Subject: Gantry cuber for our concrete block lines

Hello,

We build complete concrete block lines and need our own gantry cuber for the dry end, with the conveyor that carries its pallets. It takes a cured layer off the production board and stacks it into a cube for shipping. We will build 30 a year.

A layer weighs up to 500 kg and measures 960 by 1080 mm, but arrives loosely spread over as much as 1.1 by 1.2 m. The lowest products are pavers, 70 mm high. On the board, the 1080 side lies across the line. Pallets are 960 by 1100 by 100 mm with the 1100 side along the line, so each layer needs a quarter turn, alternately left and right. Three runners, 70 mm wide, lie across the line under each pallet: one at each end and one in the middle. Cubes reach 1.1 m and 2.5 t. We need a layer every 30 s, and room for three finished cubes to wait.

Board tops are 560 mm above the floor and pallets must ride at 600 mm. The two lines are 2.1 m apart, centre to centre, and the board line is 1.6 m wide. The hall gives 6.5 m of height, 8 m across the lines and 8.5 m along them. The machine may weigh 7.5 t empty.

The supply is 400 V three-phase, 27.5 kW. The air is full of cement dust, so IP54, at 5 to 40 °C. If the power or the supply to any drive fails, neither the layer nor the lifted load may drop. A fitter of 150 kg, tools included, must be able to climb to the drive.

Our shop is a steel fabricator. The largest mill travels 500 mm, and we cannot machine a welded frame.

Regards,
Head of Engineering, block lines

# The design

**What has to move, and how far**

The heaviest layer is 500 kg. I budget 1080 kg for the gripping head, 630 kg for the mast above it and 480 kg for the trolley. The lift therefore raises 2210 kg, or 21.7 kN, and the bridge carries 2690 kg.

The gripper's lower edge must come down to the boards at 560 and clear a finished cube at 600 + 100 + 1100 = 1800. I give it 520 to 1920, a stroke of 1400. Head, turning ring and mast base stack up 1180 above that edge, so at the top they reach 3100. That puts the underside of the bridge at 3200.

Two girders run from a tower to a far leg frame, with 4330 between supports. Each takes 13.2 kN. In a 150 by 250 by 8 hollow section that gives about 35 MPa and 2 mm of sag at mid span. A 150 square tube of the same wall would sag 7 mm, and the trolley would roll through a dip.

**Crossing 2.1 m and stopping softly**

A chain drive could pull the trolley, but its controls would have to brake 2.7 t from 0.84 m/s at each end, and any error would show in the cube. The distance never changes, so I use a crank of 1050 radius and a rod of 3030. Half a turn is one crossing. The trolley starts and stops by geometry, and one degree of crank error at a dead centre moves it about 0.2 mm.

A 2.2 kW brake motor on a 186:1 reducer gives 2550 N m at 46°/s, so a crossing takes 3.9 s. Accelerating the mass needs about 1.3 kN m at the worst angle, and rolling resistance about 0.5 kN m. The peak torque of 3800 N m puts 3800 / 1.05 = 3.6 kN in the rod at mid stroke. The 50 by 5 tube buckles at about 41 kN. Rod ends with lock nuts set its length.

The trolley has two flanged wheels on one rail and two plain ones on the other, which allow 15 mm of gauge each way, so the rails need no fine alignment. Hooks under the girders hold it down. Rubber buffers catch it when the rod is off.

**Lifting without pushing the trolley off**

The grippers need hydraulics anyway, so the lift uses them too. An electric hoist would need 21.7 kN × 0.35 m/s = 7.6 kW and a gearmotor of its own. One 63/35 cylinder stands on the trolley inside a four-post mast and lifts on its rod side: 2155 mm² × 16 MPa = 34.5 kN. It only pulls. The mast lowers by its own weight, so it cannot lift the trolley off its rails. At 350 mm/s it draws 45 l/min of the pump's 65.

Sixteen track rollers at two levels, 900 apart, guide the mast. Welded uprights are not straight enough to run on, so I screw on strips of bright bar and shim them within 0.1.

**Turning on a seat we cannot mill**

A slewing ring carries the head, and its seats are wider than the mill's 500. Each seat gets four jack screws and a 6 mm bed of poured epoxy instead of machining. Hoses coil down through the ring's bore, which saves a rotary union.

A 0.75 kW gearmotor gives 1280 N m at the ring. Bringing about 400 kg m² to 29°/s in half a second takes 400 N m. The pinion has 19 teeth because its 126 mm tip circle then passes the 130 hole for the gearmotor's spigot, and the drive lifts out whole. Twenty teeth would need 132. Rubber buffers stop the turn at 95° each way.

**Squaring and holding loose blocks**

Jaws on swinging arms are simple. But each main jaw closes 160 mm, and on an arm of 485 that tilts the pad by about 19°, so a 70 mm paver would be gripped on an edge. I slide the jaws on bars instead, in two crossed pairs, 130 apart in height. Both pairs open to 1400.

A 50/30 cylinder pulls each jaw, and a rocker with two links keeps each pair in step. The main jaws press with 16 kN and the side jaws with 10 kN. The main pair alone holds 500 kg at a friction of 4.9 / 32 = 0.15, which rubber on concrete exceeds. The pads are hollow rubber that gives about 3 mm, so small pavers are held beside large ones.

The grip acts 485 below the main bars: 7.8 kN m on two bars of 70, or 115 MPa if they share it equally. Boring four walls in line after welding is ruled out. Each bronze bush therefore has a ball outside and sits between two half seats, which are tightened with the bars in place.

The header that takes the bars is 610 long and the mill reaches 500. I mill 500 and butt-weld on a stub. The weld, 8 deep all round, carries half the moment at about 26 MPa.

**Pallets with runners across the line**

On a roller conveyor a 70 mm runner would dip between the rollers. Slats on two chains carry it anywhere. They are 80 by 40 by 5 channels in S355. A third of a 2.5 t cube on one slat gives 8.2 kN × 105 mm = 0.86 kN m, or 217 MPa, too near the limit of S235. The tail shaft takes up 120 mm, more than the 100 that removes a pair of links.

**Making thirty a year**

Thirty a year pays for no casting patterns. Frames are sawn hollow section and laser-cut plate, MAG welded and painted, with holes drilled or tapped in jigs. Pins, hubs and wheels are turned. Gearmotors, cylinders, pump set, valves, slewing ring, rollers and chains are bought.

Most fixed oil lines are steel pipe. Two hanging hose loops serve the trolley and the mast, with no track to fill with dust. Motor cables run unbroken from the floor duct, and only 24 V passes the junction boxes.

The tower and legs stand first, then the hydraulic unit slides into the tower and the bridge goes on. The trolley is lifted on with its mast already inside. The head is built on a stand, raised from below and bolted on from above, then crank, rod and conveyor follow. The guide bushes are greased through nipples.

**Check against the brief**

- 500 kg layer: met on force (lift rated 31 kN against 21.7 kN); grip on dusty blocks to be tested.
- Loose layer of 1.1 by 1.2 m: the jaws open to 1400 both ways and clear it. Squaring it is to be tested, since the pads are shorter than the loose layer and its corner blocks may lag.
- Quarter turn each way: met, 90° with the buffers at 95°.
- Layer in 30 s: to be tested. For a top layer, crossing with the jaws' edge at 1900, lift 8.6 s, jaws 4.4 s and crossings 7.8 s make 20.8 s, before ramps.
- Cube of 1.1 m: met, 120 mm to spare. Boards at 560: met, the jaws reach 520. Pavers 70 mm high: met on reach, the pads cover 55 mm of them with the jaws' edge 10 above the board.
- Lines 2.1 m apart, pallets at 600: met, the crank gives 2 × 1050 = 2100 and the slats' tops lie at 600. Board line 1.6 m wide: met, 140 mm clear of the far feet.
- Three waiting cubes: met, even while stacking goes on. The open jaws reach 910 from the pallet's middle, so with 30 mm between jaws and cube the cubes stand 1490 apart. Three need 3 × 1490 + 550 = 5020 mm from the stacking place to the photocell ahead of the stop, and the conveyor has 5050. With 400 mm less, the third could wait only under the bridge. Moving three is to be tested: with slats and chains about 8.6 t, which at a friction of 0.1 needs 8.5 kN of the drive's 11.4 kN.
- Hall: met. Height 5.62 m with the mast up, 6.98 m across including the crank's swing, 7.82 m along.
- Mass: 5.9 t by budget, and nearer 6.6 t when I add up the pieces, without the control cabinet, against 7.5 t; to be weighed.
- Supply: to be tested. The ratings add up to 22 + 2.2 + 0.75 + 1.5 + 1.0 = 27.45 kW. Motor losses, the cooler's fan and the 24 V supply come on top, but the pump's full flow takes only 65 l/min × 16 MPa = 17.3 kW of its 22, before its own losses. What runs at once has to be added up, losses included, before release; if it passes 27.5 kW, the controls must lock out the heater while the lift rises or the jaws open.
- IP54 and 5 to 40 °C: to be tested. The tank has a 1 kW heater and an 8 kW cooler.
- No drop: check valves on each clamp cylinder and a seat valve on the lift cylinder hold the load; to be tested.
- Fitter of 150 kg: met on strength, 1500 N on a welded rung gives 96 MPa; access is missed, and to be tested once guard rail, handholds and fall arrester are fitted. The ladder is 400 mm clear and stands 200 mm out from the girder on brackets, with 20 mm rungs 288 mm apart up to the girder's top. One of 260, set on the tower's ties under the girder, would be only 244 mm clear and leave a last step of about 480 mm. But the deck has no rail and the ladder no fall arrester, so even occasional service risks a 3 m fall. Before release the deck must get a guard rail 1.1 m high, parted where the rod crosses it, that folds down clear of the crank and rod, with a switch that keeps the crank still while it stands. The ladder must by then have a fall arrester, as the climb exceeds 3 m, and handholds above the girder's top: its stiles end 20 mm over it, and the rail is still folded when the fitter steps across. Where to anchor both has to be worked out together with the rail, since crank and rod sweep above the girder.
- Shop limits: met, the longest milled piece is the header's 500 and no frame is machined after welding.

The model doesn't have the guard rail, its switch, the handholds or the fall arrester yet.

Other weak spots remain. Under an even load a pallet's middle runner takes about half the cube, and its slat sees 326 MPa, only 8% below the yield of S355: the slats must get a heavier section before any are cut. A trolley that jams near a dead centre meets a much higher rod force, so the inverter's torque limit must fall toward the dead centres, and the force still left there has to be worked out against the rod's 41 kN. The pads are 920 and 1000 long, so a layer much larger than yours would be loose at its corners.

design.py (build123d, millimetres) builds the pieces and their assembly, and ends with product, the parts list, where each made piece names the folder of its shop programs. Its other words: bodies: what moves as one, the first standing still; joins: how the copies of a body hold; joints: a tree, each at 0 in the pose drawn; stops: copies that meet at the end of a range; loops: pins that close a linkage; couples: gears, screws, belts and cables; cables: drawn only; order: each copy with the way it comes from, and how far; show: about six seconds of the product at work; stands: false if it is held, hung or bolted down; mounted: what a wall, door or bench holds; yearly: how many are made in a year; spec: the ratings, loads, sizes and flows of such a product; drives: what moves each axis; tools: tool points with their payload. Part 1 of 6:

FILE: design.py
"""Portal cuber for concrete blocks: crank travel, hydraulic four-post lift, turning four-jaw head, slat conveyor."""

import math
from collections import namedtuple

from build123d import *


X, Y, Z = Vector(1, 0, 0), Vector(0, 1, 0), Vector(0, 0, 1)
CUT = Mode.SUBTRACT
SIDES = (-1, 1)

# ---- Hollow sections: width, height, wall
POST = (140, 140, 6)
LEG = (200, 120, 6)
TIE = (80, 120, 5)
GIRDER = (150, 250, 8)
CROSS_BEAM = (80, 140, 5)
RIB = (80, 120, 6)
COLUMN = (140, 140, 8)
GUIDE_POST = (80, 60, 5)
UPRIGHT = (80, 80, 6)
BASE_BEAM = (80, 140, 5)
JAW_BAR = (100, 80, 8)
STAND_TUBE = (80, 80, 3)
TRACK = (60, 100, 6)
STOP_BEAM = (80, 80, 6)
STANCHION = (40, 40, 3)
CAP_T, CAP_INSET = 4, 4  # plates that close a section's end

# ---- Screws, grade 8.8: medium clearance holes (ISO 273), and heads to their standards
# Every thread but those of the nylon-insert nuts is set with thread locker, which also seals those in the tank's lid and the boxes' floors
CLEAR = {4: 4.5, 5: 5.5, 6: 6.6, 8: 9, 10: 11, 12: 13.5, 16: 17.5, 20: 22}
HEX_HEAD = {8: (13, 5.3), 10: (16, 6.4), 12: (18, 7.5), 16: (24, 10), 20: (30, 12.5)}  # ISO 4017: across flats, height
CAP_HEAD = {4: (7, 3), 5: (8.5, 4), 6: (10, 5), 8: (13, 6), 10: (16, 8), 12: (18, 10), 16: (24, 14), 20: (30, 17)}  # ISO 4762: diameter, key
SINK = {6: 14, 8: 18}  # countersinks for ISO 10642
WASHER = (30, 17, 3)  # ISO 7089 M16
NUT_H, NYLON_RING = {10: 8.4, 16: 14.8, 20: 18}, (28, 6)  # ISO 4032; the crown of a nylon-insert nut M20
SWITCH_D, SWITCH_L, SWITCH_GAP, SWITCH_NUT = 18, 95, 4, (24, 4)
SWITCH_BLOCK, SWITCH_BLOCK_H = 30, 40
LEAD_IN, BAR_EDGE = 1, 0.5  # chamfers on turned pieces, and on long bars
WELD_PLAY = 0.4  # of a boss in the cut hole that it is welded into

# ---- Tower
WIDTH, TOWER_L = 1300, 1230
GIRDER_Z = 3200  # underside of the bridge
BRIDGE_TOP = GIRDER_Z + GIRDER[1]
TOWER_X = -TOWER_L / 2
POST_XS = (POST[0] / 2 - TOWER_L, -POST[0] / 2)
POST_Y = (WIDTH - POST[1]) / 2
FOOT, FOOT_T, ANCHOR_PITCH, ANCHOR_HOLE = 360, 15, 280, 24  # for four M20 anchors of the foundation
GUSSET_W, GUSSET_H, GUSSET_T, GUSSET_NOSE = 105, 190, 12, 12
SEAT_T, SEAT_PITCH, SEAT_SCREW, SEAT_ACCESS = 20, 70, 16, 50  # tapped seats under the girders; a socket on a bar reaches the bolts from above
POST_TOP = GIRDER_Z - SEAT_T
POST_HOLE, POST_HOLE_ZS = 40, (3135, 320)
TIE_ZS, TIE_INSET = (90, 1625, 3080), 15
TIE_DX, TIE_Y = (TOWER_L - TIE[0]) / 2 - TIE_INSET, (WIDTH - TIE[0]) / 2 - TIE_INSET
TOWER_DECK_T, TOWER_DECK_INSET = 6, 30
DECK_HOLE, DECK_HOLES = 50, ((-900, 400), (-480, 400))
BEARER_W, BEARER_T = 80, 20
STILE, STILE_Z, STILE_L = (16, 40), 50, 3420
LADDER_X, LADDER_W, LADDER_OUT, LADDER_BRACKET = -740, 416, 200, (10, 250, 60)  # 400 clear between the stiles, and room for the feet in front of the girder
RUNG_D, RUNG_Z, RUNG_PITCH, RUNGS = 20, 272, 288, 12  # the last is level with the girder's top
RUNG_ZS = [RUNG_Z + k * RUNG_PITCH for k in range(RUNGS)]
HANGER_W, HANGER_H, HANGER_T, HANGER_X, HANGER_Y = 340, 370, 8, -70, -300
# Each end of a hose loop is gripped in a split clamp, screwed to a holder under a steel cover; the grooves are a place and a diameter each
HOLDER_L, HOLDER_H, HOLDER_T, HOSE_CLAMP_T, CLAMP_COVER_T, HOLDER_SCREW, HOLDER_SCREWS = 240, 30, 12, 25, 5, 8, (18, 128, 222)
HOLDER_OUT = HOSE_CLAMP_T + HOLDER_T / 2
LINE_SQUEEZE = 0.06  # the grooves are shallower than half round: a shut clamp squeezes each line by this share of its diameter
YOKE_HOLDER_SCREWS = (-70, -20)  # the yoke's holder is a square bar, screwed on once the yoke lies between the uprights
OIL_HOSE, CLAMP_HOSE = 24, 14  # EN 857 2SC: DN16, least bend radius 170, and DN6, least bend radius 75
OIL_PIPE, CLAMP_PIPE, BRANCH_PIPE = 22, 12, 10  # steel, EN 10305-4
MOTOR_CABLE, TROLLEY_CABLE, SIGNAL_CABLE, VALVE_CABLE, SENSOR_CABLE = 13, 20, 8, 7, 5
BRIDGE_LINES = [(195, OIL_HOSE), (155, OIL_HOSE), (100, MOTOR_CABLE), (60, TROLLEY_CABLE)]
LIFT_LINES = [(35, SIGNAL_CABLE), *[(57 + 18 * k, CLAMP_HOSE) for k in range(4)], (145, MOTOR_CABLE), (170, SIGNAL_CABLE), (190, SENSOR_CABLE)]
GROMMET_HOLE, GROMMET_BORE, GROMMET_D, GROMMET_BARB, GROMMET_LIP = 36, 28, 44, 39, 3
HOLDER_Z = 2900

# ---- Far leg frame
LEG_X, LEG_Y, LEG_TIE_Z = -5490, 820, 1250
LEG_SPAN = 2 * LEG_Y - LEG[1]
KNEE, KNEE_T = 200, 10

# ---- Bridge
GIRDER_L = GIRDER[0] / 2 - LEG_X
GIRDER_Y = (WIDTH - GIRDER[0]) / 2
GIRDER_MID = GIRDER_Z + GIRDER[1] / 2
SEAT_XS = (LEG_X, *POST_XS)
GIRDER_HOLES = ((-3510, 25), (-3330, 50))  # x, diameter
SWITCH_XS, SWITCH_Z, SWITCH_ACCESS = (-4690, -2590), 3340, 30
CABLE_HOLE_X, CABLE_HOLE_Y = -190, -440
RAIL_W, RAIL_H, RAIL_L = 40, 30, 3240
RAIL_SCREW, RAIL_SCREWS, RAIL_PITCH, RAIL_SINK = 8, 13, 260, 18.7
RAIL_HOLES = [(k - (RAIL_SCREWS - 1) / 2) * RAIL_PITCH for k in range(RAIL_SCREWS)]
RAIL_TOP = BRIDGE_TOP + RAIL_H
BUFFER_D, BUFFER_L, BUFFER_STUD, BUFFER_STUD_L = 75, 50, 12, 37  # behind the front girder; they catch the trolley while its rod is off
BUFFER_BLOCK, BUFFER_OUT, BUFFER_Z = (80, 90, 40), 50, 3390
DRIVE_PLATE_W, DRIVE_PLATE_T, DRIVE_PLATE_ZS, DRIVE_PLATE_CORNER = 380, 25, (3080, 3550), 110

# ---- Gearmotors: case, output shaft with its DIN 6885 key and centre thread, motor, and the cowl over brake, fan and encoder
Gearmotor = namedtuple("Gearmotor", "case_d case_l shaft_d collar_l shaft_l key_w key_top keyway tap motor_d motor_l cowl_l rotor_shaft ratio")
TRAVEL_DRIVE = Gearmotor(270, 360, 60, 15, 118, 18, 34, 34.4, 20, 180, 300, 290, 28, 186)  # 2.2 kW, IEC 100L
TURN_DRIVE = Gearmotor(136, 190, 35, 40, 63, 10, 20.5, 20.8, 12, 150, 190, 190, 19, 50)  # 0.75 kW, IEC 80
PUMP_DRIVE = Gearmotor(350, 0, 0, 0, 0, 0, 0, 0, 0, 355, 450, 140, 48, 1)  # 22 kW, IEC 180L
DRIVE_Z, DRIVE_FOOT_T, DRIVE_SCREW = 3560, 30, 16
DRIVE_HOLES = [(y, z) for y in (-155, 155) for z in (-50, -300)]  # in the feet, from the output face
TURN_FLANGE, TURN_FLANGE_T, TURN_SPIGOT, TURN_BOLTS, TURN_SCREW = 200, 15, 130, 165, 10  # IEC flange FF165

# ---- Crank and rod
CRANK_X, CRANK_R, ROD_L, ROD_Z = 210, 1050, 3030, 3770
TRAVEL = 2 * CRANK_R
CRANK_Z, CRANK_H, CRANK_T, CRANK_RADII = 3585, 100, 10, (72, 50)
CRANK_WEB_T, CRANK_WEB_Y, CRANK_WEB_GAP = 6, 36, 60
HUB_D, HUB_L = 120, 120
HUB_Z = DRIVE_Z + TRAVEL_DRIVE.collar_l
END_WASHER_T, CRANK_WASHER_D, PINION_WASHER_D = 8, 85, 55
PIN_D, PIN_COLLAR, PIN_THREAD, PIN_THREAD_L, PIN_RELIEF = 70, 34, 20, 28, (16.4, 5)  # relief DIN 76: diameter, width
EYE_BORE, EYE_BALL, EYE_BALL_W, EYE_D, EYE_W, EYE_L, EYE_THREAD = 25, 43, 31, 60, 22, 94, 24  # rod ends, DIN ISO 12240-4, M24 x 2
LOCK_NUT_AF, LOCK_NUT_H = 36, 12  # DIN 439, M24
PLUG_D, PLUG_L, PLUG_SPIGOT, PLUG_X = 60, 40, 10, 60
ROD_TUBE, ROD_SLEEVE, ROD_SLEEVE_L = (50, 5), (60, 5), 400

# ---- Trolley
ROD_PIN_X = 500
HEAD_X = CRANK_X - CRANK_R - ROD_L - ROD_PIN_X  # the lift's axis at the far dead centre
RAIL_X = HEAD_X + CRANK_R
SIDE_W, SIDE_H, SIDE_T, SIDE_BEND, SIDE_L, NOSE_L, NOSE_H = 180, 160, 8, 10, 1180, 130, 40
TROLLEY_TOP = 3650
BEAM_END_T, BEAM_END_H, BEAM_END_CORNER = 10, 145, 12
WHEEL_X, WHEEL_D, WHEEL_FLANGE, WHEEL_W, TREAD_W, FLANGE_TIP = 410, 130, 150, 70, 42, 10  # the front wheels guide; the rear ones have no flanges, and allow 15 of gauge each way
AXLE_Z = RAIL_TOP + WHEEL_D / 2
AXLE_D, BEARING_D, BEARING_W, BEARING_GAP, WHEEL_LIP = 35, 72, 17, 24, 64  # bearings 6207
BEARING_PRESS = 0.02  # comes off a wheel's bore, N7, since the outer rings turn under the load
BEARING_END = BEARING_GAP / 2 + BEARING_W
AXLE_TIP, AXLE_PLAY, SPACER_D = 4, 0.3, 45
WHEEL_FLOAT = 1.2  # end play of a wheel with its spacers in the bent and painted side beam
KEEPER_RIM, KEEPER_T, KEEPER_SCREW, KEEPER_OUT = 20, 6, 8, 10  # a pin's flange, and the screw that keeps it from turning, from the pin's side
CLIPS = {30: (28.6, 1.5, 1.6), 40: (37.5, 1.75, 1.85), 72: (75, 2.5, 2.65)}  # DIN 471 and 472: groove, ring, groove's width
CLIP_LUGS = {30: (5, 3.5, 2, 4.2), 40: (6, 4.4, 2.5, 5.6), 72: (7.8, 6.4, 3, 9.6)}  # lug, ring's width, plier hole, gap
SLIP = 0.02  # comes off a shaft that is pushed home by hand
HOOK_T, HOOK_W, HOOK_H, HOOK_TOE, HOOK_REACH, HOOK_GAP, HOOK_SCREW, HOOK_ZS = 15, 60, 190, 55, 120, 4, 12, (3240, 3300)
BOLT_PAD_W, BOLT_PAD_T, HOOK_PAD_L = 50, 20, 110  # tapped pads, welded on the tubes
YOKE_W, YOKE_T, YOKE_SCREW, YOKE_SCREW_Y, RIB_Y, RIB_L = 400, 15, 12, 178, 120, 900  # the lift cylinder's yoke
LOOP_X, LOOP_Z, LOOP_R, LOOP_GAP = 225, 3105, 130, 15  # the lift's hose loop: where it hangs from the yoke, its bend, and the room beside the yoke for its rising end
CROSS_BEAM_Z, RIB_Z = TROLLEY_TOP - BOLT_PAD_T - CROSS_BEAM[1] / 2, TROLLEY_TOP - RIB[1] / 2
YOKE_TOP = TROLLEY_TOP + YOKE_T
TABLE_X, TABLE_L, TABLE_W, TABLE_T, TABLE_Z, TABLE_HOLE = 550, 220, 460, 12, 3900, 60
OUTRIGGER, OUTRIGGER_X, OUTRIGGER_Y, OUTRIGGER_H, OUTRIGGER_L, OUTRIGGER_BEND = (30, 4), 635, 200, 140, 620, 75

# ---- Mast and its guides
MAST_L, MAST_W, MAST_TOP = 730, 780, 4970
UPRIGHT_X, UPRIGHT_Y = (MAST_L - UPRIGHT[0]) / 2, (MAST_W - UPRIGHT[1]) / 2
LIFT_DOWN, LIFT_UP = 750, 650  # at the top the jaws clear a cube 1200 high on its pallet
ROLLER_D, ROLLER_W, ROLLER_SEAT, ROLLER_STUD, ROLLER_ZS = 72, 29, 28, 24, (3150, 4050)  # track rollers KRE 72
ROLLER_SEAT_L, ROLLER_STUD_L, ROLLER_THREAD_L = 22, 49.5, 25
PRELOAD = 0.03  # set on the rollers' eccentric studs
# The rollers run on strips of bright bar, which are shimmed straight and parallel within 0.1 after the mast is welded
GUIDE_STRIP, GUIDE_STRIP_L, GUIDE_STRIP_Z, GUIDE_SCREW, GUIDE_SCREWS, GUIDE_PITCH, GUIDE_SCREW_OUT = (60, 8), 2400, 3660, 6, 9, 290, 21
GUIDE_HOLES = [((-1) ** k * GUIDE_SCREW_OUT, (k - (GUIDE_SCREWS - 1) / 2) * GUIDE_PITCH) for k in range(GUIDE_SCREWS)]
GUIDE_GAP, GUIDE_L, GUIDE_Z = 7, 810, sum(ROLLER_ZS) / 2
LUG_T, LUG_L, LUG_END, LUG_FACE, LUG_GAP = 25, 190, 40, 16, 6
DECK, DECK_T, DECK_TOP, DECK_NOTCH = 900, 15, 2450, 220
RING_PLATE_T, RING_PLATE_HOLE = 20, 380
RING_PLATE_TOP = DECK_TOP - DECK_T - BASE_BEAM[1]
RISER_L = 1000  # carries the moving end of the lift's hose loop
COIL_X, COIL_Z, COIL_ZS, COIL_TURNS = -100, 2352, (2334, 1998), 1.5  # the clamp from which the hoses coil down through the slewing ring
SHORT_BEAM_L = 360  # leaves room for the turn drive
CLEVIS_T, CLEVIS_H, CLEVIS_R, CLEVIS_GAP, CLEVIS_Z, CLEVIS_PIN = 20, 120, 45, 37, 2480, 30
LIFT_BORE, LIFT_ROD, LIFT_TUBE, LIFT_FOOT_Z = 63, 35, 75, 3300
LIFT_FLANGE, LIFT_FLANGE_T, LIFT_PITCH, LIFT_SCREW, LIFT_PIPE_X, LIFT_PIPE_SLOT = 180, 25, 140, 12, -62, 44
GLAND_L, PISTON_L, BASE_L = 70, 50, 30
WIRE_X, WIRE_Y, WIRE_SCREW, WIRE_PITCH, EYE_BOLT = -215, -200, 6, 100, 8  # draw-wire encoder

# ---- Turn
MODULE, RING_TEETH, PINION_TEETH, BACKLASH, PINION_W, RING_FACE = 6, 110, 19, 0.3, 65, 55  # the pinion passes the hole for its gearmotor's spigot
ROOT_FILLET = ((0, 0.38), (0.1, 0.17), (0.3, 0.06))  # as the hob leaves it: height above the root and added width, in modules
TURN_ANGLE, TURN_RANGE, OVERRUN = 25, 90, 5
TURN_R = MODULE * (RING_TEETH + PINION_TEETH) / 2
TURN_X, TURN_Y = TURN_R * math.cos(math.radians(TURN_ANGLE)), TURN_R * math.sin(math.radians(TURN_ANGLE))
RING_H, RING_STEP, RING_BORE, RACE_D = 100, 20, 390, 520
RING_SCREW, RING_SCREWS, INNER_CIRCLE, OUTER_CIRCLE = 16, 20, 450, 584
# The welded seats are too wide for the mill to face. Each ring is levelled on four jack screws and its gap poured with epoxy, which also casts its spigot;
# the upper bed is poured with the pinion's backlash set, and the ring screws are tightened once the beds are hard
BED_T, BED_SPIGOT, JACK_SCREW, JACK_L = 6, 10, 12, 30
RING_PLATE_Z = RING_PLATE_TOP - RING_PLATE_T
RING_TOP = RING_PLATE_Z - BED_T
RING_Z = RING_TOP - RING_H
HEAD_TOP = RING_Z - BED_T
RING_ACCESS, RING_ACCESS_ANGLE = 28, 60  # the turn brings every screw of the gear ring under one of two holes
FLAG_R, FLAG_W, FLAG_ANGLE = 368, 40, 225  # flags for 0 and 90 degrees each way
STOP_R, STOP_LUG_H, STOP_LOBE = 440, 80, 60  # a lug on the middle flag meets a buffer at each end of the overrun
STOP_FLAG_W = 80  # the middle flag bears the buffer's blow, and has room for the lug's fillet welds
STOP_BLOCK_Y = FLAG_W / 2 + BUFFER_L + BUFFER_BLOCK[2] / 2

# ---- Head
HEAD_PLATE_D, HEAD_PLATE_HOLE, HEAD_PLATE_T = 640, 440, 25
CROWN_L, CROWN_X, CROWN_Y = 800, 260, 340
CROWN_Z = HEAD_TOP - HEAD_PLATE_T - TIE[1] / 2
FRAME, WALL_T, FRAME_Z, FRAME_TOP = 820, 20, 1600, 1950
HEAD_DECK, HEAD_DECK_T, HEAD_DECK_HOLE, HOSE_NOTCH = 890, 12, 580, 110
MAIN_Z, SIDE_Z = 1795, 1665  # the two levels of guide bars
LEVEL_H = MAIN_Z - SIDE_Z
INNER_X, INNER_T = 100, 25  # the inner walls: outer face, thickness
SLOT_L, SLOT_H, SLOT_R, SLOT_Z = 540, 60, 15, 1850
BAR_D, BAR_L, BAR_YS, BAR_HOLE = 70, 770, (240, -130), 80  # a jaw's bars pass those of the jaw opposite
# Each bush swivels on its ball between two half seats. These float 2 each way on their screws, and are tightened with the bars in place
BUSH_BALL, BUSH_NECK, BUSH_L, BUSH_PLAY, BUSH_HOLE = 100, 88, 90, 0.1, 96
WIPER_D, WIPER_W, NIPPLE, NIPPLE_Z, GREASE_GROOVE = 80, 7, 6, 31, (73, 4.15)
HOUSING, HOUSING_T, HOUSING_PITCH, HOUSING_SCREW, HOUSING_HOLE, HOUSING_BORE, BALL_PLAY = 128, 20, 98, 12, 16, 93, 0.08
CLAMP_BORE, CLAMP_ROD, CLAMP_TUBE, CLAMP_HEAD, CLAMP_HEAD_T, CLAMP_PITCH, CLAMP_SCREW, CLAMP_THREAD = 50, 30, 60, 100, 35, 74, 10, 20
CHECK_VALVE_H, CLAMP_THREAD_L, FINE_PITCH = 50, 25, 1.5
MAIN_OPENINGS, SIDE_OPENINGS = (840, 1000, 1400), (940, 1160, 1400)  # least, as it stands, most
DIVIDER_X, DIVIDER_Y, DIVIDER_H, DIVIDER_PITCH, DIVIDER_SCREW = -365, -122, 56, 170, 8
GRIP_SWITCH_YS, GRIP_SWITCH_H, GRIP_THREAD = (7, -43), 70, 14
SENSOR_HUB, SENSOR_HUB_AT, SENSOR_HUB_PITCH, SENSOR_HUB_SCREW, SENSOR_HUB_PORTS = (30, 110, 20), (365, 75), 140, 5, (-39, -13, 13, 39)

# ---- Jaws: x runs outward from the pad's face
JAW_Z, JAW_W, JAW_T, JAW_LEAN = 1270, 640, 12, 10
MAIN_BAR_L, SIDE_BAR_L = 920, 1000
# The pads are as long as their bars, hollow and of 45 Shore A: they give 3 mm, so that small pavers are gripped beside large ones
PAD_H, PAD_T, PAD_BORE, PAD_BORE_PITCH, STRIP_T, PAD_SCREW, PAD_HOLE, PAD_YS = 70, 30, 20, 36, 5, 6, 12, (-390, -130, 130, 390)
CHEEK_T, CHEEK_X, CHEEK_FOOT, JAW_FLARE = 15, PAD_T + STRIP_T, 72, 45  # cheeks and plate stand on the bar's two webs
CHEEK_Z = JAW_Z + JAW_BAR[1]
WINDOW_W, WINDOW_R, LOW_WINDOW, MAIN_WINDOW, SIDE_WINDOW = 390, 12, (20, 75), (115, 350), (115, 235)
HEADER_X, HEADER_H, HEADER_DEPTH = 105, 120, 90  # a solid bar
HEADER_L, HEADER_END = 500, JAW_W / 2 - CHEEK_T  # as long as the mill takes; a stub of solid bar leads on to the far cheek
HEADER_STUB_L, STUB_BEVEL = 2 * HEADER_END - HEADER_L, 8  # the stub is bevelled all round for its butt weld to the header
SOCKET_L, SOCKET_SCREW, SOCKET_SCREW_IN, STUD_SHANK, STUD_SHANK_L, STUD_PRESS = 75, 16, 22, 40, 35, 0.05
SOCKET_X = HEADER_X - HEADER_DEPTH / 2 + SOCKET_L  # the floor of a bar's seat
COUPLER_L, COUPLER_STUD_L, COUPLER_POCKET, COUPLER_POCKET_L = 71, 29, 60, 51  # a floating coupler keeps side load off each cylinder
COUPLER_X = HEADER_X - HEADER_DEPTH / 2 + COUPLER_POCKET_L - COUPLER_L
# A rocker and two links keep each pair of jaws in step, and bear a cylinder's whole force if one jaw is held up
ROCKER_R, ROCKER_RADII, LINK_L, LINK_Y, LINK_W, LINK_T, LINK_EYE = 200, (55, 35), 665, 170, 45, 15, 60
LINK_PIN, LINK_BUSH, LINK_COLLAR, LINK_GAP, PLUG_WELD = 30, 34, 44, 6, 4
PIVOT_PIN, PIVOT_BUSH, PIVOT_COLLAR, PIVOT_HUB, PIVOT_L, PIVOT_PLATE_W, PIVOT_PLATE_T = 40, 44, 54, 70, 40, 240, 20
LINK_NOTCH = (110, 235, 80)  # from y, to y, height above the bars
ROCKER_Z = LEVEL_H / 2 + LINK_GAP
LINK_Z = ROCKER_Z + LINK_T + LINK_GAP
JAW_SWITCH = (INNER_X + SWITCH_BLOCK / 2, 75)  # under the rocker when the jaws are open
JAW_SWITCH_Z = LEVEL_H / 2 - SWITCH_GAP - SWITCH_BLOCK_H  # of its block

# ---- Hydraulic unit
TANK_X, TANK_Y, TANK_Z, TANK_W, TANK_L, TANK_H, TANK_T, TANK_BEND = -590, -20, 170, 770, 960, 530, 4, 6
TANK_END_INSET, BAFFLE_H = 10, 380
RIM_W, RIM_T, LID_T, LID_SCREW = 40, 12, 12, 10
GASKET_T, GASKET_GAP = 2.5, 2  # 40 Shore A: as cut, and as the lid squeezes it
LID_TOP = TANK_Z + TANK_H + RIM_T + GASKET_GAP + LID_T
LID_HOLES = [(i * (TANK_W - RIM_W) / 2, j * (TANK_L - RIM_W) / 2) for i in (-1, 0, 1) for j in (-1, -1 / 3, 1 / 3, 1) if i or abs(j) == 1]
TANK_FOOT, TANK_FOOT_DX, TANK_FOOT_OUT, TANK_SCREW = (60, 100, 20), 290, 22, 12
PUMP_X, PUMP_Y, PUMP_H, PUMP_FOOT_T, PUMP_SCREW = -155, 150, 180, 20, 12  # on the lid, from its middle
PUMP_FEET, PUMP_FOOT_C = 279, 121  # IEC 180L: the feet's holes, each way, and the first from the flange
PUMP_HOLES = [(x * PUMP_FEET / 2, -PUMP_FOOT_C - y) for x in SIDES for y in (0, PUMP_FEET)]
COLUMN_X, COLUMN_Y, COLUMN_H = 130, -130, 740
RELIEF_Z, RELIEF_PITCH, COOLER_Z, COOLER_PITCH, COLUMN_SCREW, EAR_T = 510, 190, 480, 470, 8, 8
COOLER_GAP = 50  # for air behind its core
RELIEF_DRAIN, COOLER_INLET, COOLER_BYPASS, COOLER_OUTLET = (-35, 75, 60), (320, 170, 105), (80, 215, 105), (250, -215, 105)  # ports
FILTER_AT, FILTER_D, FILTER_PITCH = (170, -350), 80, 116
FILLER_AT, LEAK_AT, FLOAT_AT, PORT_THREAD = (75, -400), (40, 290), (160, 230), 30  # M30 x 2
SUCTION_AT, STRAINER_D = (300, 370), 64
HEATER_AT, HEATER_D, HEATER_L = (-150, 100), 76, 440  # low in the back wall, far under the level switch; 0.95 W/cm2
HEATER_FLANGE, HEATER_FLANGE_T, HEATER_BOSS_T, HEATER_HOLE, HEATER_CIRCLE, HEATER_SCREW = 140, 10, 20, 80, 112, 8
SIGHT_X, SIGHT_Z, SIGHT_PITCH, SIGHT_SCREW, DRAIN_Z, DRAIN_THREAD = 350, 460, 76, 10, 30, 16
DRAIN_BOSS_D, DRAIN_BOSS_T = 40, 15
MANIFOLD_L, MANIFOLD_W, MANIFOLD_H, MANIFOLD_PITCH, MANIFOLD_SCREW = 120, 340, 150, 380, 10
LIFT_VALVE, CLAMP_VALVE = (100, 70, 110, 54, 46, 6), (70, 46, 90, 40.5, 31, 5)  # ISO 4401 sizes 05 and 03: block, screw pitches, screw
VALVES = ((-105, CLAMP_VALVE), (-10, CLAMP_VALVE), (95, LIFT_VALVE))  # y on the manifold
CLAMP_PORTS, PORT_Z, PORT_L = [y + dy for y, _ in VALVES[:2] for dy in (-24, 24)], 110, 20

# ---- Junction boxes
BOX, BOX_H, BOX_WALL, BOX_PITCH, BOX_SCREW, BOX_LID_PITCH = 300, 95, 3, 220, 6, 276
BOX_X = -290  # on the yoke
# Glands: x, z, and the cable that each is sized for
GLAND_SIZES = ((6.5, 15), (10, 20), (17, 29), (21, 36))  # M12, M16, M25 and M32: thickest cable, across flats
TOWER_CABLE, WIRE_CABLE = 14, 6
TOWER_GLANDS = [(-100, 46, TOWER_CABLE), *[(x, 26, SENSOR_CABLE) for x in (-40, 10, 60, 110)], (-40, 66, VALVE_CABLE), (10, 66, VALVE_CABLE), (60, 66, SENSOR_CABLE)]
TROLLEY_GLANDS = [(108, 46, TROLLEY_CABLE), *[(62 - 35 * k, 26, VALVE_CABLE) for k in range(6)],
                  *[(62 - 35 * k, 66, d) for k, d in enumerate((SIGNAL_CABLE, SIGNAL_CABLE, SENSOR_CABLE, VALVE_CABLE, SENSOR_CABLE, WIRE_CABLE))]]
TERMINAL_Y, TERMINAL_PITCH, TERMINAL_W, TERMINALS = 20, 256, 5.2, 45  # double-deck: 90 ways
SEAL_D, SEAL_T = 11, 1  # bonded seals under the boxes' screws
EARTH_AT, EARTH_LUG_T, EARTH_LUG_D, EARTH_LUG_L = (-60, 115), 1.7, 5.5, 18
STOP_HOLE, STOP_THREAD = 22.3, 22
STATION, STATION_H, STATION_BASE_H, STATION_WALL, STATION_SCREW, STATION_HOLES, STATION_X = 68, 53, 27, 2.5, 4, ((-27, -20), (27, 20)), 570  # the second emergency stop

# ---- Slat conveyor
CONVEYOR_X, CONVEYOR_TOP, HEAD_SHAFT_Y = HEAD_X + TRAVEL, 600, -5400  # three finished cubes wait clear of the open jaws
SLAT_L, SLAT_W, SLAT_H, SLAT_T = 1000, 80, 40, 5  # channel, open toward the chains
CHAIN_PITCH, CHAIN_H, CHAIN_OUT, CHAIN_ROLLER, CHAIN_INSIDE, CHAIN_PLATE, CHAIN_WING = 100, 52.5, 35, 50, 28, 5, 30  # ISO 1977 M80 with angle attachments
CHAIN_X, SPROCKET_TEETH, SPAN_LINKS = 450, 10, 67
SLAT_SCREW, SLAT_BLOCK, SLAT_TAP = 8, (50, 25), 22  # each link has a tapped block that stands up into its slat
SPAN = SPAN_LINKS * CHAIN_PITCH
SPROCKET_R = CHAIN_PITCH / 2 / math.sin(math.pi / SPROCKET_TEETH)
CHAIN_R = CHAIN_PITCH / 2 / math.tan(math.pi / SPROCKET_TEETH)
SHAFT_Z = CONVEYOR_TOP - SLAT_H - CHAIN_OUT - CHAIN_R
TRACK_TOP = SHAFT_Z + CHAIN_R - CHAIN_ROLLER / 2
RETURN_TOP = 2 * SHAFT_Z - CONVEYOR_TOP
STAND_LS, STAND_X, STAND_END, TRACK_END, RETURN_X = (2780, 2180), 580, 310, 185, 300
MID_TIE_Y = -3950
STAND_TOP = TRACK_TOP - TRACK[1]
STAND_YS = (HEAD_SHAFT_Y + STAND_END + STAND_LS[0] / 2, HEAD_SHAFT_Y + SPAN - STAND_END - STAND_LS[1] / 2)
# The returning slats slide on plastic runners, which stand in channels and slope down to a nose at each end of the conveyor
RETURN_TRACK, RETURN_END, RETURN_DROP = (35, 30, 4), 250, 50  # channel: width, height, wall
RUNNER_T, RUNNER_NOSE, RUNNER_RAMP, RUNNER_LEAD, RUNNER_GAP = 25, 60, (250, 55), (50, 6), 20  # ramp and lead: length, fall
RUNNER_PIN, RUNNER_PIN_L, RUNNER_PINS, RUNNER_PIN_Z = 8, 40, (350, 550), 18
STAND_FOOT, STAND_FOOT_T, STAND_ANCHOR, STAND_ANCHOR_PITCH = 170, 8, 14, 130
STAND_LEG_L = STAND_TOP - STAND_FOOT_T
CHEEK_PLATE_OUT, CHEEK_PLATE_H, CHEEK_PLATE_T = 250, 280, 20
TAKE_UP, TAKE_UP_BACK = 120, 20  # the tail shaft's travel, out and in: more than the 100 that takes out a pair of links
TAKE_UP_LUG, TAKE_UP_LUG_Y, TAKE_UP_AXIS, TAKE_UP_SCREW, TAKE_UP_L, TAKE_UP_WINDOW = (40, 25, 60), 110, 18, 16, 200, (50, 70)
# A hood shuts in each end; at the head a beam stops the pallet
HOOD_T, HOOD_BEND, HOOD_GAP, HOOD_IN, HOOD_OUT, HOOD_FLOOR, HOOD_NOTCH = 3, 6, 14, 165, 380, 30, (225, 200)
HOOD_SCREW, HOOD_HOLES = 8, [(y, z) for y in (-100, 200) for z in (-120, 120)]
HOOD_TOP = CONVEYOR_TOP + HOOD_GAP + HOOD_T - SHAFT_Z
HORN_Y, HORN_TOP, EYE_Z, END_EYE_Y = 170, 700, 667, 350
STOP_BEAM_AT, STOP_END_T, STOP_SCREW, STOP_PITCH = (HORN_Y + STOP_BEAM[0] / 2, HOOD_TOP - HOOD_T + STOP_BEAM[1] / 2), 15, 12, 40
# Two guides centre the pallet at the tail
PALLET_GUIDE, PALLET_GUIDE_Y, PALLET_GUIDE_LEAD, PALLET_PLAY, STANCHION_YS, PALLET_EYE_Y = (115, 650, 10), 450, (30, 150), 5, (620, 860), 515
PALLET_GUIDE_Z = EYE_Z + SWITCH_BLOCK / 2
PLATE_X = STAND_X + STAND_TUBE[0] / 2
SHAFT_D, SHAFT_PIN, SPROCKET_HUB, SPROCKET_PIN_X = 60, 16, 100, 415  # ground bar, h6, for the bearings and the shrink disc
SHAFT_END, DRIVE_SHAFT_END, TAIL_SHAFT_END = 630, -920, 715
UNIT_W, UNIT_PITCH, UNIT_T, UNIT_SCREW, UNIT_HOLE = 175, 143, 20, 16, 80  # flange bearing units UCF212
INSERT_D, INSERT_W, INSERT_Z, INSERT_RIM, INSERT_L, GRUB, GRUB_Z = 110, 27, 29, 75.6, 65.1, 10, 59
TORQUE_ARM, TORQUE_BOSS, TORQUE_SCREW = 290, 62, 16
CHEEK_EARTH = (220, -90)  # the conveyor's earth screw, from the head shaft
PALLET, PALLET_H, PAVER, PAVERS, LAYERS = (960, 1100), 100, (240, 120, 70), (4, 9), 5


# ======== Features that many pieces share ========


def pin(d, start, axis, length, mode=Mode.ADD):
    """A round pin, or with CUT a hole, in the part that is being built."""
    with Locations(Plane(start, z_dir=axis)):
        Cylinder(d / 2, length, align=(Align.CENTER, Align.CENTER, Align.MIN), mode=mode)


def block(xs, ys, zs, mode=Mode.ADD):
    with Locations((min(xs), min(ys), min(zs))):
        Box(*(abs(b - a) for a, b in (xs, ys, zs)), align=Align.MIN, mode=mode)


def about(size, middle=0):
    return middle - size / 2, middle + size / 2


def square(pitch, other=None):
    return [(i * pitch / 2, j * (other or pitch) / 2) for i in SIDES for j in SIDES]


def polar(r, degrees):
    return r * math.cos(math.radians(degrees)), r * math.sin(math.radians(degrees))


def circle_of(d, count, start=0):
    return [polar(d / 2, start + 360 * k / count) for k in range(count)]


def outline(*corners):
    """A polygon through the corners, in the sketch that is being built."""
    area = sum(a[0] * b[1] - a[1] * b[0] for a, b in zip(corners, corners[1:] + corners[:1]))
    Polygon(*(corners if area > 0 else corners[::-1]), align=None)


def holes(d, points):
    with Locations(*points):
        Circle(d / 2, mode=CUT)


def tube(section, length, plane):
    """A length of hollow section, square to the plane and centred on it."""
    w, h, wall = section
    with BuildPart() as part:
        with BuildSketch(plane):
            RectangleRounded(w, h, 2 * wall)
            RectangleRounded(w - 2 * wall, h - 2 * wall, wall, mode=CUT)
        extrude(amount=length / 2, both=True)
    return part.part


def ring(outside, inside, length):
    with BuildPart() as part:
        with BuildSketch():
            Circle(outside / 2)
            Circle(inside / 2, mode=CUT)
        extrude(amount=length)
    return part.part


def turned(*profile):
    """A profile of (diameter, z), turned about z."""
    with BuildPart() as part:
        with BuildSketch(Plane.XZ):
            outline(*[(d / 2, z) for d, z in profile])
        revolve(axis=Axis.Z)
    return part.part


def bush(outside, inside, length, edge=LEAD_IN):
    """A turned sleeve from z = 0, with its four edges chamfered."""
    c = 2 * edge
    return turned((inside + c, 0), (outside - c, 0), (outside, edge), (outside, length - edge), (outside - c, length), (inside + c, length), (inside, length - edge), (inside, edge))


def end_cap(section):
    with BuildPart() as cap:
        with BuildSketch():
            RectangleRounded(section[0] - CAP_INSET, section[1] - CAP_INSET, 2 * section[2])
        extrude(amount=CAP_T)
    return cap.part


def gear_outline(teeth):
    """Involute teeth at 20 degrees, the first on +x."""
    pitch = MODULE * teeth / 2
    base, tip, root = pitch * math.cos(math.radians(20)), pitch + MODULE, pitch - 1.25 * MODULE
    involute = lambda r: math.degrees(math.tan(math.acos(base / r)) - math.acos(base / r))
    half = lambda r: 90 / teeth - math.degrees(BACKLASH / 2 / pitch) + involute(pitch) - involute(max(r, base))
    low, foot = max(base, root), ROOT_FILLET[0][1] if root < base else 0
    radii = [low + (tip - low) * k / 4 for k in range(5)]
    edges = []
    for k in range(teeth):
        at = lambda r, way, tooth=k, more=0: polar(r, 360 * tooth / teeth + way * (half(r) + math.degrees(more * MODULE / r)))
        for way in SIDES:
            edges.append(Edge.make_spline([Vector(at(r, way)) for r in radii]))
            if root < base:
                edges.append(Edge.make_spline([Vector(at(root + up * MODULE, way, k, more)) for up, more in ROOT_FILLET] + [Vector(at(base, way))]))
        edges.append(Edge.make_three_point_arc(at(tip, -1), at(tip, 0), at(tip, 1)))
        edges.append(Edge.make_three_point_arc(at(root, 1, k, foot), at(root, 0, k + 0.5), at(root, -1, k + 1, foot)))
    return Face(Wire(edges))


# ======== Tower and leg frame ========


def make_foot_plate():
    with BuildPart() as plate:
        with BuildSketch():
            RectangleRounded(FOOT, FOOT, FOOT_T)
            holes(ANCHOR_HOLE, square(ANCHOR_PITCH))
        extrude(amount=FOOT_T)
    return plate.part


def make_foot_gusset():
    with BuildPart() as gusset:
        with BuildSketch(Plane.XZ):
            outline((0, 0), (GUSSET_W, 0), (GUSSET_W, GUSSET_NOSE), (GUSSET_NOSE, GUSSET_H), (0, GUSSET_H))
        extrude(amount=GUSSET_T / 2, both=True)
    return gusset.part


def make_tower_post():
    with BuildPart() as post:
        add(tube(POST, POST_TOP - FOOT_T, Plane.XY))
        for way, z in zip((Y, X), POST_HOLE_ZS):
            pin(POST_HOLE, Z * (z - (POST_TOP + FOOT_T) / 2) - way * POST[0] / 2, way, POST[2], CUT)
    return post.part


def make_girder_seat():
    with BuildPart() as seat:
        with BuildSketch():
            RectangleRounded(POST[0], GIRDER[0], POST[2])
            holes(SEAT_SCREW, [(x, 0) for x in about(SEAT_PITCH)])
        extrude(amount=SEAT_T)
    return seat.part


def make_front_tie():
    return tube(TIE, TOWER_L - 2 * POST[0], Plane.YZ)


def make_side_tie():
    return tube(TIE, WIDTH - 2 * POST[1], Plane.XZ)


def make_tank_bearer():
    with BuildPart() as bearer:
        with BuildSketch():
            Rectangle(BEARER_W, 2 * TIE_Y - TIE[0])
            holes(TANK_SCREW, [(0, y) for y in about(TANK_L + 2 * TANK_FOOT_OUT, TANK_Y)])
        extrude(amount=-BEARER_T)
    return bearer.part


def make_tower_deck():
    with BuildPart() as deck:
        with BuildSketch():
            Rectangle(TOWER_L - 2 * TOWER_DECK_INSET, WIDTH - 2 * TOWER_DECK_INSET)
            with Locations(*square(TOWER_L, WIDTH)):
                Rectangle(2 * POST[0] + TOWER_DECK_T, 2 * POST[1] + TOWER_DECK_T, mode=CUT)
            holes(GROMMET_HOLE, [(CABLE_HOLE_X - TOWER_X, CABLE_HOLE_Y)])
            holes(DECK_HOLE, [(x - TOWER_X, y) for x, y in DECK_HOLES])
        extrude(amount=TOWER_DECK_T)
    return deck.part


def make_ladder_bracket():
    with BuildPart() as bracket:
        Box(*LADDER_BRACKET)
    return bracket.part


def make_ladder_stile():
    with BuildPart() as stile:
        with BuildSketch():
            Rectangle(*STILE)
        extrude(amount=STILE_L)
    return stile.part


def make_ladder_rung():
    with BuildPart() as rung:
        with BuildSketch(Plane.YZ):
            Circle(RUNG_D / 2)
        extrude(amount=(LADDER_W - STILE[0]) / 2, both=True)
    return rung.part


def make_box_hanger():
    with BuildPart() as hanger:
        with BuildSketch():
            Rectangle(HANGER_W, HANGER_H)
            holes(BOX_SCREW, [*square(BOX_PITCH), EARTH_AT])
        extrude(amount=-HANGER_T)
    return hanger.part


def make_hose_holder():
    """Beside its clamp, through which the hoses run along z."""
    with BuildPart() as holder:
        with BuildSketch(Plane.YZ.offset(HOSE_CLAMP_T)):
            Rectangle(HOLDER_L, HOLDER_H, align=(Align.MIN, Align.CENTER))
            holes(HOLDER_SCREW, [(y, 0) for y in HOLDER_SCREWS])
        extrude(amount=HOLDER_T)
    return holder.part


def make_yoke_hose_holder():
    start = YOKE_HOLDER_SCREWS[0] - HOLDER_H / 2
    with BuildPart() as holder:
        block((HOSE_CLAMP_T, HOSE_CLAMP_T + HOLDER_H), (start, HOLDER_L), about(HOLDER_H))
        for y in HOLDER_SCREWS:
            pin(HOLDER_SCREW, (HOSE_CLAMP_T, y, 0), X, HOLDER_H, CUT)
        for y in YOKE_HOLDER_SCREWS:
            pin(CLEAR[HOLDER_SCREW], (HOSE_CLAMP_T + HOLDER_H / 2, y, -HOLDER_H / 2), Z, HOLDER_H, CUT)
    return holder.part


def clamp_half(lines):
    with BuildPart() as half:
        with BuildSketch():
            Rectangle(HOSE_CLAMP_T, HOLDER_L, align=Align.MIN)
            for y, d in lines:
                holes(d, [(-LINE_SQUEEZE * d / 2, y)])
        extrude(amount=HOSE_CLAMP_T / 2, both=True)
        for y in HOLDER_SCREWS:
            pin(CLEAR[HOLDER_SCREW], (0, y, 0), X, HOSE_CLAMP_T, CUT)
    return half.part


def make_bridge_hose_clamp():
    return clamp_half(BRIDGE_LINES)


def make_lift_hose_clamp():
    return clamp_half(LIFT_LINES)


def make_clamp_cover():
    with BuildPart() as cover:
        with BuildSketch(Plane.YZ.offset(-HOSE_CLAMP_T)):
            Rectangle(HOLDER_L, HOSE_CLAMP_T, align=(Align.MIN, Align.CENTER))
            holes(CLEAR[HOLDER_SCREW], [(y, 0) for y in HOLDER_SCREWS])
        extrude(amount=-CLAMP_COVER_T)
    return cover.part


def make_leg():
    return tube(LEG, POST_TOP - FOOT_T, Plane.XY)


def make_leg_cap():
    return end_cap(LEG)


def make_leg_beam():
    return tube(POST, LEG_SPAN, Plane.XZ)


def make_leg_tie():
    return tube(TIE, LEG_SPAN, Plane.XZ)


def make_knee():
    with BuildPart() as knee:
        with BuildSketch(Plane.XZ):
            outline((0, 0), (KNEE, 0), (KNEE, -GUSSET_NOSE), (GUSSET_NOSE, -KNEE), (0, -KNEE))
        extrude(amount=KNEE_T / 2, both=True)
    return knee.part


# ======== Bridge ========


def along_girder(x):
    return x + GIRDER_L / 2


def make_rear_girder():
    _, h, wall = GIRDER
    with BuildPart() as girder:
        add(tube(GIRDER, GIRDER_L, Plane.YZ))
        for x in (x for seat in SEAT_XS for x in about(SEAT_PITCH, seat)):
            pin(CLEAR[SEAT_SCREW], (along_girder(x), 0, -h / 2), Z, wall, CUT)
            pin(SEAT_ACCESS, (along_girder(x), 0, h / 2), -Z, wall, CUT)
        for x in RAIL_HOLES:
            pin(RAIL_SCREW, (along_girder(RAIL_X + x), 0, h / 2), -Z, wall, CUT)
    return girder.part


def make_front_girder():
    """Like the rear one; it also holds the travel switches and their cables."""
    w, _, wall = GIRDER
    with BuildPart() as girder:
        add(make_rear_girder())
        for x in SWITCH_XS:
            pin(SWITCH_D, (along_girder(x), w / 2, SWITCH_Z - GIRDER_MID), -Y, wall, CUT)
            pin(SWITCH_ACCESS, (along_girder(x), -w / 2, SWITCH_Z - GIRDER_MID), Y, wall, CUT)
        for x, d in GIRDER_HOLES:
            pin(d, (along_girder(x), -w / 2, 0), Y, wall, CUT)
        pin(GROMMET_HOLE, (along_girder(CABLE_HOLE_X), w / 2, SWITCH_Z - GIRDER_MID), -Y, wall, CUT)
    return girder.part


def make_girder_cap():
    return end_cap(GIRDER)


def make_end_beam():
    return tube(GIRDER, WIDTH - 2 * GIRDER[0], Plane.XZ)


def make_drive_plate():
    low, high = (z - DRIVE_Z for z in DRIVE_PLATE_ZS)
    with BuildPart() as plate:
        with BuildSketch(Plane.YZ) as sketch:
            with Locations((0, (low + high) / 2)):
                Rectangle(DRIVE_PLATE_W, high - low)
            chamfer(sketch.vertices().group_by(Axis.Y)[0], DRIVE_PLATE_CORNER)
            holes(DRIVE_SCREW, DRIVE_HOLES)
        extrude(amount=DRIVE_PLATE_T)
    return plate.part


def make_rail():
    with BuildPart() as rail:
        with BuildSketch(Plane.YZ):
            Rectangle(RAIL_W, RAIL_H, align=(Align.CENTER, Align.MAX))
        extrude(amount=RAIL_L / 2, both=True)
        with Locations(*[(x, 0, 0) for x in RAIL_HOLES]):
            CounterSinkHole(CLEAR[RAIL_SCREW] / 2, RAIL_SINK / 2, counter_sink_angle=90)
    return rail.part


def make_buffer_block():
    w, length, t = BUFFER_BLOCK
    with BuildPart() as bracket:
        with BuildSketch():
            with Locations((length / 2 - BUFFER_OUT, 0)):
                Rectangle(length, w)
            holes(BUFFER_STUD, [(0, 0)])
        extrude(amount=-t)
    return bracket.part


# ======== Crank and rod ========


def lever_outline(length, r0, r1):
    """Two round ends and their tangents, from the origin along +x."""
    slant = 90 - math.degrees(math.asin((r0 - r1) / length))
    far = lambda way: Vector(length, 0) + polar(r1, way * slant)
    with BuildSketch() as sketch:
        with BuildLine():
            ThreePointArc(polar(r0, slant), (-r0, 0), polar(r0, -slant))
            Line(polar(r0, -slant), far(-1))
            ThreePointArc(far(-1), (length + r1, 0), far(1))
            Line(far(1), polar(r0, slant))
        make_face()
    return sketch.sketch


def make_crank_plate():
    with BuildPart() as plate:
        with BuildSketch():
            add(lever_outline(CRANK_R, *CRANK_RADII))
            holes(HUB_D + WELD_PLAY, [(0, 0)])
            holes(PIN_D + WELD_PLAY, [(CRANK_R, 0)])
        extrude(amount=CRANK_T)
    return plate.part


def make_crank_web():
    with BuildPart() as web:
        with BuildSketch(Plane.XZ):
            Rectangle(CRANK_R - 3 * CRANK_WEB_GAP / 2, CRANK_H - 2 * CRANK_T, align=Align.MIN)
        extrude(amount=CRANK_WEB_T / 2, both=True)
    return web.part


def make_crank_hub():
    with BuildPart() as hub:
        add(bush(HUB_D, TRAVEL_DRIVE.shaft_d, HUB_L))
        block((0, TRAVEL_DRIVE.keyway), about(TRAVEL_DRIVE.key_w), (0, HUB_L), CUT)
    return hub.part


def make_crank_washer():
    return ring(CRANK_WASHER_D, CLEAR[TRAVEL_DRIVE.tap], END_WASHER_T)


def rod_pin(foot_z):
    """A boss with the seat for a rod end's ball, which stands on z = 0."""
    low, seat, tip = foot_z - ROD_Z + EYE_BALL_W / 2, EYE_BALL_W - LEAD_IN - PIN_RELIEF[1], EYE_BALL_W + PIN_THREAD_L
    neck, (relief, width) = (PIN_D - PIN_COLLAR) / 2, PIN_RELIEF
    return turned((0, low), (PIN_D, low), (PIN_D, -2 * neck), (PIN_COLLAR, -neck), (PIN_COLLAR, 0), (EYE_BORE - SLIP, 0), (EYE_BORE - SLIP, seat - LEAD_IN),
                  (EYE_BORE - SLIP - 2 * LEAD_IN, seat), (relief, seat), (relief, seat + width), (PIN_THREAD, seat + width), (PIN_THREAD, tip - 2 * LEAD_IN), (PIN_THREAD - 4 * LEAD_IN, tip), (0, tip))


def make_crank_pin():
    return rod_pin(HUB_Z)


def make_trolley_pin():
    return rod_pin(YOKE_TOP)


def make_rod_tube():
    return ring(ROD_TUBE[0], ROD_TUBE[0] - 2 * ROD_TUBE[1], ROD_L - 2 * (PLUG_X + PLUG_L))


def make_rod_sleeve():
    return ring(ROD_SLEEVE[0], ROD_SLEEVE[0] - 2 * ROD_SLEEVE[1], ROD_SLEEVE_L)


def make_rod_plug():
    spigot, end = ROD_TUBE[0] - 2 * ROD_TUBE[1] - WELD_PLAY, PLUG_L + PLUG_SPIGOT
    return turned((EYE_THREAD, 0), (PLUG_D - 2 * LEAD_IN, 0), (PLUG_D, LEAD_IN), (PLUG_D, PLUG_L), (spigot, PLUG_L), (spigot, end - LEAD_IN), (spigot - 2 * LEAD_IN, end), (EYE_THREAD, end))


# ======== Trolley ========


def channel_outline(w, h, t, bend):
    """A bent U that opens upward, standing on y = 0."""
    with BuildSketch() as sketch:
        RectangleRounded(w, 2 * h, bend + t, align=(Align.CENTER, Align.MIN))
        with Locations((0, h)):
            RectangleRounded(w - 2 * t, 2 * (h - t), bend, mode=CUT)
            Rectangle(w, h, align=(Align.CENTER, Align.MIN), mode=CUT)
    return sketch.sketch


def make_side_beam():
    back, tip, curve = -SIDE_L / 2, -SIDE_L / 2 - NOSE_L, SIDE_BEND + SIDE_T
    with BuildPart() as beam:
        with BuildSketch(Plane((tip, 0, 0), x_dir=-Y, z_dir=X)):
            add(channel_outline(SIDE_W, SIDE_H, SIDE_T, SIDE_BEND))
        extrude(amount=SIDE_L + NOSE_L)
        with BuildSketch(Plane.XZ):
            outline((back, 0), (back, -curve - SIDE_T), (tip, NOSE_H - SIDE_H), (tip, 0))
        extrude(amount=SIDE_W, both=True, mode=CUT)
        for x in about(2 * WHEEL_X):
            pin(AXLE_D + AXLE_PLAY, (x, -SIDE_W / 2, AXLE_Z - TROLLEY_TOP), Y, SIDE_W, CUT)
            pin(KEEPER_SCREW, (x + AXLE_D / 2 + KEEPER_OUT, -SIDE_W / 2, AXLE_Z - TROLLEY_TOP), Y, SIDE_W, CUT)
    return beam.part


def make_beam_end():
    with BuildPart() as plate:
        with BuildSketch(Plane.YZ) as sketch:
            Rectangle(SIDE_W - 2 * SIDE_T - LEAD_IN, BEAM_END_H, align=(Align.CENTER, Align.MAX))
            chamfer(sketch.vertices().group_by(Axis.Y)[-1], BEAM_END_CORNER)
        extrude(amount=BEAM_END_T / 2, both=True)
    return plate.part


def make_cross_beam():
    return tube(CROSS_BEAM, 2 * GIRDER_Y - SIDE_W, Plane.XZ)

def bolt_pad(length, screw, pitch):
    with BuildPart() as pad:
        with BuildSketch():
            RectangleRounded(BOLT_PAD_W, length, BOLT_PAD_T / 4)
            holes(screw, [(0, y) for y in about(pitch)])
        extrude(amount=BOLT_PAD_T)
    return pad.part


def make_yoke_seat():
    return bolt_pad(YOKE_W, YOKE_SCREW, 2 * YOKE_SCREW_Y)


def make_guide_post():
    return tube(GUIDE_POST, GUIDE_L, Plane.XY)


def make_hook_pad():
    return bolt_pad(HOOK_PAD_L, HOOK_SCREW, HOOK_ZS[1] - HOOK_ZS[0])


def make_roller_lug():
    with BuildPart() as lug:
        with BuildSketch():
            with Locations((LUG_GAP - ROLLER_D / 2, -LUG_END)):
                RectangleRounded(GUIDE_POST[0], LUG_L, LUG_GAP, align=Align.MIN)
            holes(ROLLER_SEAT, [(0, 0)])
        extrude(amount=LUG_T / 2, both=True)
    return lug.part


def make_hold_down_hook():
    left, low = -HOOK_W / 2, -HOOK_TOE
    with BuildPart() as hook:
        with BuildSketch(Plane.XZ) as sketch:
            outline((left, low), (HOOK_REACH, low), (HOOK_REACH, 0), (-left, 0), (-left, low + HOOK_H), (left, low + HOOK_H))
            fillet(sketch.vertices(), HOOK_T / 2)
            holes(CLEAR[HOOK_SCREW], [(0, z - GIRDER_Z + HOOK_GAP) for z in HOOK_ZS])
        extrude(amount=HOOK_T / 2, both=True)
    return hook.part


def wheel(*rim):
    """The rim, from -z to +z, round a bore for two bearings between a lip and a circlip."""
    half, seat, (groove, _, width) = WHEEL_W / 2, BEARING_D - BEARING_PRESS, CLIPS[BEARING_D]
    return turned((WHEEL_LIP, -half), *rim, (seat + 2 * LEAD_IN, half), (seat, half - LEAD_IN),
                  (seat, BEARING_END + width), (groove, BEARING_END + width), (groove, BEARING_END), (seat, BEARING_END), (seat, -BEARING_END), (WHEEL_LIP, -BEARING_END))


def make_wheel():
    half, tread, c = WHEEL_W / 2, TREAD_W / 2, 2 * LEAD_IN
    return wheel((WHEEL_FLANGE - c, -half), (WHEEL_FLANGE, LEAD_IN - half), (WHEEL_FLANGE, FLANGE_TIP - half), (WHEEL_D, -tread), (WHEEL_D, tread),
                 (WHEEL_FLANGE, half - FLANGE_TIP), (WHEEL_FLANGE, half - LEAD_IN), (WHEEL_FLANGE - c, half))


def make_plain_wheel():
    half, c = WHEEL_W / 2, 2 * LEAD_IN
    return wheel((WHEEL_D - c, -half), (WHEEL_D, LEAD_IN - half), (WHEEL_D, half - LEAD_IN), (WHEEL_D - c, half))


def make_bearing_spacer():
    return bush(BEARING_D - AXLE_PLAY, WHEEL_LIP, BEARING_GAP, LEAD_IN / 2)


def make_axle_spacer():
    return bush(SPACER_D, AXLE_D + AXLE_PLAY, SIDE_W / 2 - SIDE_T - BEARING_END - WHEEL_FLOAT / 2, LEAD_IN / 2)


def headed_pin(d, grip):
    head, tip, c = d + 2 * KEEPER_RIM, grip + AXLE_TIP, 2 * LEAD_IN
    with BuildPart() as part:
        add(turned((0, -KEEPER_T), (head - c, -KEEPER_T), (head, LEAD_IN - KEEPER_T), (head, 0), (d - SLIP, 0), (d - SLIP, tip - LEAD_IN), (d - SLIP - c, tip), (0, tip)))
        pin(CLEAR[KEEPER_SCREW], (d / 2 + KEEPER_OUT, 0, 0), -Z, KEEPER_T, CUT)
    return part.part


def make_axle():
    return headed_pin(AXLE_D, SIDE_W)


def make_yoke_plate():
    with BuildPart() as plate:
        with BuildSketch():
            RectangleRounded(2 * ROD_PIN_X + CROSS_BEAM[0] + YOKE_T, YOKE_W, YOKE_T)
            holes(LIFT_TUBE + 5, [(0, 0)])
            with Locations((LIFT_PIPE_X / 2, 0)):
                SlotCenterToCenter(-LIFT_PIPE_X, LIFT_PIPE_SLOT, mode=CUT)  # the feed pipe passes here
            holes(LIFT_SCREW, square(LIFT_PITCH))
            holes(CLEAR[YOKE_SCREW], square(2 * ROD_PIN_X, 2 * YOKE_SCREW_Y))
            holes(BOX_SCREW, [(BOX_X + x, y) for x, y in (*square(BOX_PITCH), EARTH_AT)])
            holes(HOLDER_SCREW, [(LOOP_X + HOSE_CLAMP_T + HOLDER_H / 2, YOKE_W / 2 + y) for y in YOKE_HOLDER_SCREWS])
        extrude(amount=YOKE_T)
    return plate.part
